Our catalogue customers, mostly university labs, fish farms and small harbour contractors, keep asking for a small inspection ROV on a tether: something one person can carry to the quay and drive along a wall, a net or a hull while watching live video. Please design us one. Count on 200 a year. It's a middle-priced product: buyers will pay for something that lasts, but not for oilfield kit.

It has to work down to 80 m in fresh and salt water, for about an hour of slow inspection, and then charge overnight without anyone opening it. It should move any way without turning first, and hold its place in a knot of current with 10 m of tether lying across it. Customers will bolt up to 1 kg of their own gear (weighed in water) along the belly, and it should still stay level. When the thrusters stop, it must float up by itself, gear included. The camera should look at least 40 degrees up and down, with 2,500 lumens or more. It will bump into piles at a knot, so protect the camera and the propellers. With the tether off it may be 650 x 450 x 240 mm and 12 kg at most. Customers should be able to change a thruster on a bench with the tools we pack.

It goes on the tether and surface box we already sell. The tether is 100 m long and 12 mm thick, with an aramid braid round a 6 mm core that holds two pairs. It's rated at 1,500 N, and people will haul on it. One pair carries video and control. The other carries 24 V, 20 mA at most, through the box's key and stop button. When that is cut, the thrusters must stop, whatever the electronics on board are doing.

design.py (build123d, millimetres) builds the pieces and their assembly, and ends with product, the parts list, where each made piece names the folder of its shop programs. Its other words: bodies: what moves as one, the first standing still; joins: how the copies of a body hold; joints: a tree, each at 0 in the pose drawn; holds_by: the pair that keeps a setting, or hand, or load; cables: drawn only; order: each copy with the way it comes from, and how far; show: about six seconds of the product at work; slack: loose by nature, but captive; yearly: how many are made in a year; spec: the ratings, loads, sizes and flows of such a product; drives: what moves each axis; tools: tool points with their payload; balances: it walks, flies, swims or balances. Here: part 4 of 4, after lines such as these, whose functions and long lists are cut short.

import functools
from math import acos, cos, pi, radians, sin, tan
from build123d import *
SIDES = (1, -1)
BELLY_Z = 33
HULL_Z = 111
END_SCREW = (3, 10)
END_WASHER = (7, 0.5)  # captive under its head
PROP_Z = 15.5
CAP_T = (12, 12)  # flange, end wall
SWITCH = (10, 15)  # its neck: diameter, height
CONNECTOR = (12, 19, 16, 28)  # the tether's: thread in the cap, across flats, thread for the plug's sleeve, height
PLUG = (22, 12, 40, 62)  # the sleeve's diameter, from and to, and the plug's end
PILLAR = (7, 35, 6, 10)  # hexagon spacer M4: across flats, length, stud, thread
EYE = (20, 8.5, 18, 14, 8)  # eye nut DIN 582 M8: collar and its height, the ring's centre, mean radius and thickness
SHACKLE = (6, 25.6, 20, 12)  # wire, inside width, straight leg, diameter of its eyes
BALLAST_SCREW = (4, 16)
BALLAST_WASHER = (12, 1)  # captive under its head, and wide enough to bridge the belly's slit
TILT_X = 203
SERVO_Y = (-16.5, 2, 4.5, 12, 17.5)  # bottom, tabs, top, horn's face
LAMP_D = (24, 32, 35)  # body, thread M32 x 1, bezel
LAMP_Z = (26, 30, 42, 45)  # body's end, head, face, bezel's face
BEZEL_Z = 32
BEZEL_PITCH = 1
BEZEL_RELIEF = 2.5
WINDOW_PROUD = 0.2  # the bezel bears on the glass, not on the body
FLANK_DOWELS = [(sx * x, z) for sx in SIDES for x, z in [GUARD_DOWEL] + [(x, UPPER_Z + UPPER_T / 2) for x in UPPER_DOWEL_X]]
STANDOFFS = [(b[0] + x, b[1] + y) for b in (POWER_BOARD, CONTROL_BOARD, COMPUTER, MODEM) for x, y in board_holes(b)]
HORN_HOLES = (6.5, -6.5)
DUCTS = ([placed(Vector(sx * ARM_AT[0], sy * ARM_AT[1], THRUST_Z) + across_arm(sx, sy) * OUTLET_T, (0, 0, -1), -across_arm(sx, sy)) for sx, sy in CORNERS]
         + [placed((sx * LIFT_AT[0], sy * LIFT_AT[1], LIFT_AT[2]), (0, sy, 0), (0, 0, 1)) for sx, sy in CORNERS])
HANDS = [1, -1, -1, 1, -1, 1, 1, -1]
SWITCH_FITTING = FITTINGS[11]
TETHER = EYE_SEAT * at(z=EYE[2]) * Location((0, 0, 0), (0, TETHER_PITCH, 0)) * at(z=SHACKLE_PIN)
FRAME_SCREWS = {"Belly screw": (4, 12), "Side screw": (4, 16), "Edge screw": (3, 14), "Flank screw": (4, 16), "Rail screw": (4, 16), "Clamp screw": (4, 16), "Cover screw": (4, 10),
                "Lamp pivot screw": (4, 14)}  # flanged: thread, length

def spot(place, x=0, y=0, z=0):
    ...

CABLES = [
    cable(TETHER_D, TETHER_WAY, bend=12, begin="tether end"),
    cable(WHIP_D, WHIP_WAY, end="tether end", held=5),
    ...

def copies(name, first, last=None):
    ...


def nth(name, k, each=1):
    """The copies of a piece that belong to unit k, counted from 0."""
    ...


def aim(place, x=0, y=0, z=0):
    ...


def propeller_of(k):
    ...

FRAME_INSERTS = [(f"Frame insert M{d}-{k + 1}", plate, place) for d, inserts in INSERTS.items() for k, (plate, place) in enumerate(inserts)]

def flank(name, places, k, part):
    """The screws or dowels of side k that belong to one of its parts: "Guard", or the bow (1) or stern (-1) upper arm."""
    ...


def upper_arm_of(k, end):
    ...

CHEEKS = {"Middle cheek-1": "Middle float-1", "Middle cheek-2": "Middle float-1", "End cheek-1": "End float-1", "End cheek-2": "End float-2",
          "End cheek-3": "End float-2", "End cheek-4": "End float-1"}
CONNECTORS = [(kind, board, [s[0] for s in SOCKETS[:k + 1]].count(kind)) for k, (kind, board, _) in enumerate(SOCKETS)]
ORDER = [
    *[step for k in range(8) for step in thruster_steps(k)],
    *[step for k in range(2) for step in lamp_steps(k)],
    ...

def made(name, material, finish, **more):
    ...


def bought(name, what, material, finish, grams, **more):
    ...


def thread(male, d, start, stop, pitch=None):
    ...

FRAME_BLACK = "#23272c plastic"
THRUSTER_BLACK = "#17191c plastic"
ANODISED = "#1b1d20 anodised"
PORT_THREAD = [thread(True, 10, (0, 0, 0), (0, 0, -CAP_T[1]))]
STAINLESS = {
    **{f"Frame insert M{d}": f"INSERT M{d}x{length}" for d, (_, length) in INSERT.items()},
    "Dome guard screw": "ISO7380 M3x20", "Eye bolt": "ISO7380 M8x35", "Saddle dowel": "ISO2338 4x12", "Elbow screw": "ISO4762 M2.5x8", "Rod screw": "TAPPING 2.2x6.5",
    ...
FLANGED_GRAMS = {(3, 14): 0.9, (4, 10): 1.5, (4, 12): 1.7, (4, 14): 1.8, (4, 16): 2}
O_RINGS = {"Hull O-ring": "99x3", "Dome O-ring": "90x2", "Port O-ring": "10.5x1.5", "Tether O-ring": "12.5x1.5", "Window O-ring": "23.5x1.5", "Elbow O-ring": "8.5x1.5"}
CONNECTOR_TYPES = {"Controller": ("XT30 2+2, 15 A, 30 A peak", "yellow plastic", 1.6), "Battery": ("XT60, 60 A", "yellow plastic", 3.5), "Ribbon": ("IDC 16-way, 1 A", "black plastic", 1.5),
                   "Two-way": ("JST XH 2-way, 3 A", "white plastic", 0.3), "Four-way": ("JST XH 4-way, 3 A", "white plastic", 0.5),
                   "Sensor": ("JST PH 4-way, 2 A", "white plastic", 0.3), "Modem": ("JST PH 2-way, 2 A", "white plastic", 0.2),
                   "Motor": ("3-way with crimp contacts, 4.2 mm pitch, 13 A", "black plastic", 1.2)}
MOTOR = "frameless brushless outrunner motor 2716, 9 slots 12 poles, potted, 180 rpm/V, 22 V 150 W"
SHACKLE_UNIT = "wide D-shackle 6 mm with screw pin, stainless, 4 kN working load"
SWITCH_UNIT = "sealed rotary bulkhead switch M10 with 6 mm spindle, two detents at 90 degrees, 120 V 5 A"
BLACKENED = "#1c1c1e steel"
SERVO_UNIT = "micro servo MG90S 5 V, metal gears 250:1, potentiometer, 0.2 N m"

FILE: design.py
PIECES = {name: piece for entry in [
    *[made(name, "HDPE", FRAME_BLACK) for name in ("Belly plate", "Side plate", "Lower arms", "Upper arm left", "Upper arm right", "End piece", "Guard", "Saddle", "Hull clamp",
                                                    "Bow bulkhead", "Stern bulkhead", "Battery cradle")],
    made("Dome guard", "aluminium 5052-H32", ANODISED),
    made("Ballast", "stainless steel 316", BLACKENED),
    made("Cover", "ASA", "#e8762c plastic"),
    *[made(name, "foam", "#e0a63c plastic") for name in ("Middle float", "End float", "Stern float")],  # not soft: rigid closed-cell PVC, 0.13 g/cm3, good for 100 m
    *[made(name, "foam", "#8c8432 plastic") for name in ("Middle cheek", "End cheek", "Bow float")],  # the same rigid foam
    made("Battery pad", "foam", "black rubber"),
    made("Stern fairing", "PA12", "#4a525b plastic"),
    *[made(name, "PC", THRUSTER_BLACK) for name in ("Duct", "Motor base", "Nose cone", "Right propeller", "Left propeller")],
    made("Shaft", "stainless steel 316", "stainless steel"),
    *[made(name, "aluminium 6061-T6", ANODISED) for name in ("Rotor base", "Hull tube", "Rear cap", "Front flange", "Dome ring", "Tether anchor")],
    made("Lamp body", "aluminium 6061-T6", "#5a6068 anodised", threads=[thread(True, LAMP_D[1], (0, 0, LAMP_Z[2]), (0, 0, BEZEL_Z), BEZEL_PITCH)]),
    made("Lamp bezel", "aluminium 6061-T6", "aluminium", threads=[thread(False, LAMP_D[1], (0, 0, BEZEL_Z), (0, 0, LAMP_Z[2] + WINDOW_PROUD - BEZEL_RELIEF), BEZEL_PITCH)]),
    made("Tray", "aluminium 5052-H32", "aluminium"),
    made("Controller rack", "aluminium 6061-T6", "aluminium"),
    *[made(name, "PA12", "#2b2b2b plastic") for name in ("Camera bracket", "Camera cradle", "Lamp bracket", "Cable clip", "Switch rod")],
    *[made(name, "FR4", "green plastic") for name in ("Power board", "Control board")],
    bought("Stator", MOTOR, "electrical steel M270-35A", "#2f5d3a plastic", 56),
    bought("Magnet ring", MOTOR, "stainless steel 430", "nickel", 42),
    bought("Bush", "flanged polymer plain bearing UWFM-0507-05", "acetal (POM)", "black plastic", 0.3),
    bought("Pillar", "hexagon spacer M4 x 35, male and female, aluminium", "aluminium 6061-T6", ANODISED, 4,
           threads=[thread(True, 4, (0, 0, 0), (0, 0, -PILLAR[2])), thread(False, 4, (0, 0, PILLAR[1]), (0, 0, PILLAR[1] - PILLAR[3]))]),
    bought("Dome guard washer", "wide washer 3.2 x 15 x 2.5, aluminium", "aluminium 6061-T6", ANODISED, 1.1),
    bought("Collar", "shaft collar DIN 705 A5, stainless", "stainless steel 316", "stainless steel", 2.7, threads=[thread(False, 3, (-5, 0, 3), (-2.5, 0, 3))]),
    bought("Dome", "optical dome 96 mm, cast acrylic, 100 m", "acrylic", "clear", 70),
    bought("Thruster penetrator", "compression cable penetrator M10 for 5 mm cable", "aluminium 6061-T6", "#b0261c anodised", 6, threads=PORT_THREAD),
    bought("Lamp penetrator", "compression cable penetrator M10 for 4 mm cable", "aluminium 6061-T6", "#b0261c anodised", 6, threads=PORT_THREAD),
    bought("Main switch", SWITCH_UNIT, "aluminium 6061-T6", "#b0261c anodised", 9, threads=PORT_THREAD),
    bought("Switch spindle", SWITCH_UNIT, "stainless steel 316", "stainless steel", 4),
    bought("Vent plug", "self-closing vacuum test valve M10 with dust cap", "aluminium 6061-T6", ANODISED, 8, threads=PORT_THREAD),
    bought("Relief valve", "pressure relief valve M10 for underwater housings, opens at 0.7 bar", "aluminium 6061-T6", ANODISED, 8, threads=PORT_THREAD),
    bought("Depth sensor", "pressure sensor MS5837, 30 bar, in an M10 bulkhead, 3.3 V", "aluminium 6061-T6", ANODISED, 7, threads=PORT_THREAD),
    bought("Tether connector", "underwater bulkhead connector M12, 6 sockets, 5 A", "aluminium 6061-T6", ANODISED, 20,
           threads=[thread(True, CONNECTOR[0], (0, 0, 0), (0, 0, -CAP_T[1])), thread(True, CONNECTOR[2], (0, 0, CONNECTOR[3]), (0, 0, PLUG[1]))]),
    bought("Tether plug", "underwater cable plug, 6 pins, 5 A, with locking sleeve, moulded onto the tether's 6 mm core", "acetal (POM)", "#b0261c plastic", 22,
           threads=[thread(False, CONNECTOR[2], (0, 0, PLUG[1]), (0, 0, CONNECTOR[3]))]),
    bought("Tether boot", "bend relief boot for 12 mm cable", "TPU", "black rubber", 9),
    bought("Eye nut", "eye nut DIN 582 M8, stainless", "stainless steel 316", "stainless steel", 45, threads=[thread(False, 8, (0, 0, 0), (0, 0, EYE[1]))]),
    bought("Eye washer", "wide washer 8.4 x 35 x 3, aluminium", "aluminium 6061-T6", ANODISED, 7.3),
    bought("Shackle", SHACKLE_UNIT, "stainless steel 316", "stainless steel", 22, threads=[thread(False, SHACKLE[0], (0, SHACKLE[1] / 2, 0), (0, SHACKLE[1] / 2 + SHACKLE[0], 0), 1)]),
    bought("Shackle pin", SHACKLE_UNIT, "stainless steel 316", "stainless steel", 11, threads=[thread(True, SHACKLE[0], (0, 0, -SHACKLE[1] - SHACKLE[0]), (0, 0, -SHACKLE[1] - 2 * SHACKLE[0]), 1)]),
    bought("Fairing screw", "knurled thumb screw DIN 464 M4 x 10, stainless", "stainless steel 316", "stainless steel", 8, threads=[thread(True, 4, (0, 0, 0), (0, 0, -10))]),
    bought("Tether potting", "two-part epoxy socketing resin for aramid rope, 90 MPa", "resin", "#6b5a3a plastic", 19),
    bought("Clamp liner", "self-adhesive closed-cell EPDM foam tape 10 x 3", "foam", "black rubber", 0.4),
    *[bought(name, f"flanged button head screw ISO 7380-2 M{d} x {length}, stainless, with locking patch", "stainless steel 316", "stainless steel", FLANGED_GRAMS[d, length],
             threads=[thread(True, d, (0, 0, 0), (0, 0, -length))]) for name, (d, length) in FRAME_SCREWS.items()],
    bought("End screw", "socket cap screw M3 x 10 with captive washer, stainless, with locking patch", "stainless steel 316", "stainless steel", 1,
           threads=[thread(True, END_SCREW[0], (0, 0, 0), (0, 0, END_WASHER[1] - END_SCREW[1]))]),
    bought("Battery", "lithium-ion battery pack 6S4P 21.6 V 12 Ah 60 A with common-port protection board and thermistor", "PVC", "#2456a8 plastic", 1180),
    bought("Speed controller", "brushless motor speed controller 6S 30 A, reversible, sensorless", "FR4", "black plastic", 9),
    bought("Computer", "single-board computer 40 x 40 with USB and Ethernet, 5 V 3 W", "FR4", "#1d4f91 plastic", 22),
    bought("Modem", "power-line Ethernet modem module, 5 V 2 W", "FR4", "green plastic", 12),
    bought("Servo case", SERVO_UNIT, "ABS", "#3a3550 plastic", 12.5),
    bought("Servo output", SERVO_UNIT, "aluminium 6061-T6", "aluminium", 1, threads=[thread(False, 2, (0, SERVO_Y[4], z), (0, SERVO_Y[4] - 3, z)) for z in HORN_HOLES]),
    bought("Camera", "USB board camera 1080p, 32 x 32, M12 lens, 5 V 1 W", "FR4", "black plastic", 14),
    bought("Lamp window", "toughened glass disc 24 x 5", "glass", "clear", 5.7),
    bought("LED module", "LED module 20 mm on aluminium core with through-board terminal, driver and thermal foldback, 18 to 28 V 15 W, 1500 lm", "aluminium 5052-H32", "white plastic", 2),
    bought("Lamp elbow", "flange-mount right-angle underwater connector, 2 pins, moulded onto 4 mm cable", "aluminium 6061-T6", ANODISED, 6),
    *[bought(f"{kind} {part}", f"keyed {part} {what}", "PA6", finish, grams) for kind, (what, finish, grams) in CONNECTOR_TYPES.items() for part in ("socket", "plug")],
    {"Pad insert": {"bought": "INSERT M3x5"}, "Lamp insert": {"bought": "INSERT M4x6"}, "Fairing insert": {"bought": "INSERT M4x6"}},
    bought("Ballast screw", "button head screw M4 x 16 with captive washer 12 x 1, stainless, with locking patch", "stainless steel 316", BLACKENED, 2.6,
           threads=[thread(True, BALLAST_SCREW[0], (0, 0, 0), (0, 0, BALLAST_WASHER[1] - BALLAST_SCREW[1]))]),
    {name: {"bought": size, "material": "stainless steel 316", "finish": "stainless steel"} for name, size in STAINLESS.items()},
    {name: {"bought": f"ORING {size}", "material": "rubber NBR"} for name, size in O_RINGS.items()},
] for name, piece in entry.items()}

THRUSTERS = [f"{end} {side} {kind}" for kind in ("horizontal", "vertical") for end in ("bow", "stern") for side in ("port", "starboard")]


def running(turns):
    """The propellers' angles after each thruster has pushed toward its inlet for so many turns."""
    return {name: 360 * turns[k] * HANDS[k] for k, name in enumerate(THRUSTERS)}


product = {
    "name": "Tethered inspection ROV with eight thrusters",
    "yearly": 200,
    "pieces": PIECES,
    "bodies": {
        "frame": ["Belly plate-1"],
        **{f"{name} rotor": [propeller_of(k), *nth("Propeller screw", k, 2), *[f"{part}-{k + 1}" for part in ("Rotor base", "Shaft", "Magnet ring", "Collar", "Collar screw")]]
           for k, name in enumerate(THRUSTERS)},
        "camera": ["Camera cradle-1", "Servo output-1", "Camera-1", *copies("Horn screw", 1, 2), *copies("Camera screw", 1, 4)],
        "tether end": ["Tether anchor-1", "Tether potting-1", "Tether boot-1"],
        "switch knob": ["Switch spindle-1", "Switch rod-1", "Rod screw-1"],
    },
    "joins": [
        *[[insert, f"Duct-{k + 1}", "press"] for k in range(8) for insert in nth("Pad insert", k, 3)],  # knurled inserts are melted in
        *[[bush, f"Motor base-{k + 1}", "press"] for k in range(8) for bush in nth("Bush", k, 2)],
        *[[f"{a}-{k}", f"{b}-{k}", how] for k in range(1, 9) for a, b, how in (("Stator", "Motor base", "glue"), ("Magnet ring", "Rotor base", "glue"), ("Shaft", "Rotor base", "press"))],
        *[[name, "Controller rack-1", "glue"] for name in copies("Speed controller", 1, 8)],  # heat-conducting silicone, which peels off to change one
        *[[name, "Tray-1", "press"] for name in copies("Standoff", 1, len(STANDOFFS))],
        *[[f"{kind} socket-{n}", f"{board}-1", "solder"] for kind, board, n in CONNECTORS],
        *[[f"{kind} plug-{n}", f"{kind} socket-{n}", "press"] for kind, _, n in CONNECTORS],  # held by their contacts and ribs, and pulled by hand
        *[[f"Motor socket-{k}", f"Speed controller-{k}", "solder"] for k in range(1, 9)],
        *[[f"Motor plug-{k}", f"Motor socket-{k}", "press"] for k in range(1, 9)],  # likewise
        *[[name, on, "glue"] for name, on in {**CHEEKS, "Bow float-1": "End float-1", "Stern float-1": "Stern fairing-1", "Tether boot-1": "Tether anchor-1"}.items()],
        ["Shackle-1", "Eye nut-1", "linked"],
        *[[name, "Cover-1", "glue"] for name in ("Middle float-1", "End float-1", "End float-2")],
        *[[f"Lamp insert-{k}", f"Lamp bracket-{k}", "press"] for k in (1, 2)],  # melted in
        *[[f"Fairing insert-{k}", "Stern bulkhead-1", "press"] for k in (1, 2)],  # melted in
        *[[dowel, f"Saddle-{k + 1}", "press"] for k in range(2) for dowel in nth("Saddle dowel", k, 2)],
        *[[dowel, f"Guard-{k + 1}" if part == "Guard" else upper_arm_of(k, part), "press"] for k in range(2) for part in ("Guard", *SIDES) for dowel in flank("Flank dowel", FLANK_DOWELS, k, part)],
        *[[name, plate, "press"] for name, plate, _ in FRAME_INSERTS],  # melted in
        *[[name, "Hull tube-1", "glue"] for name in copies("Clamp liner", 1, 2)],
        ["Tilt pin-1", "Camera bracket-1", "glue"],
        ["Tether potting-1", "Tether anchor-1", "glue"],  # cast in place, and wedged in the cone
        ["Battery pad-1", "Tray-1", "glue"],
    ],
    "joints": [
        *[{"name": name, "type": "hinge", "on": "frame", "moves": f"{name} rotor", "at": tuple(spot(DUCTS[k], z=PROP_Z)), "axis": aim(DUCTS[k], z=1)} for k, name in enumerate(THRUSTERS)],
        {"name": "camera tilt", "type": "hinge", "on": "frame", "moves": "camera", "at": (TILT_X, 0, HULL_Z), "axis": (0, -1, 0), "range": [-45, 45]},
        {"name": "tether swing", "type": "hinge", "on": "frame", "moves": "tether end", "at": tuple(TETHER.position), "axis": aim(TETHER, y=1), "slack": True},
        {"name": "main switch", "type": "hinge", "on": "frame", "moves": "switch knob", "at": tuple(spot(SWITCH_FITTING, z=SWITCH[1])), "axis": aim(SWITCH_FITTING, z=1), "range": [0, 90],
         "holds_by": ["Main switch-1", "Switch spindle-1"]},  # 0 is on
    ],
    "drives": [
        # 0.053 N m an ampere: 6.6 A rated, 11.3 A peak; 3,000 rpm gives about 30 N. Both ratings hold only under water.
        *[{"joint": name, "by": [f"Stator-{k + 1}", f"Magnet ring-{k + 1}"], "rated": 0.35, "peak": 0.6, "speed": 18000} for k, name in enumerate(THRUSTERS)],
        {"joint": "camera tilt", "by": ["Servo case-1", "Servo output-1"], "rated": 0.07, "peak": 0.2, "speed": 60},  # the controller's speed; the servo can go faster
    ],
    "tools": [{"on": "Belly plate-1", "at": (0, 0, BELLY_Z), "payload_kg": 1}],  # bolted through the belly's slits, in place of as much ballast
    "balances": True,  # it swims
    "cables": CABLES,  # only the first 0.5 m of the 100 m tether, and one line for each pair or ribbon of signal wires
    "order": ORDER,
    "show": [
        {"light": True, "seconds": 0.4},
        {"move": {**running([0, 0, 0, 0, -3, -3, -3, -3]), "camera tilt": -45}, "seconds": 1.5, "steady": True},
        {"move": {**running([3, 3, -3, -3, -4, -4, -4, -4]), "camera tilt": 0}, "seconds": 1.5, "steady": True},
        {"move": {**running([5, 1, -5, -1, -5, -5, -5, -5]), "camera tilt": 45}, "seconds": 1.4, "steady": True},
        {"move": {**running([6, 2, -6, -2, -2, -2, -2, -2]), "camera tilt": 0}, "seconds": 1.4, "steady": True},
    ],
    "spec": {
        "grams": 10000,
        "volts": 21.6, "watts": 800, "ip": 68,
        "loads": [{"on": "Tether anchor-1", "newtons": 1500, "way": aim(TETHER, z=1)},  # the tether's rating
                  *[{"on": f"Duct-{k + 1}", "newtons": 50, "way": aim(DUCTS[k], z=1)} for k in (0, 4)]],  # thrust at peak torque
    },
}
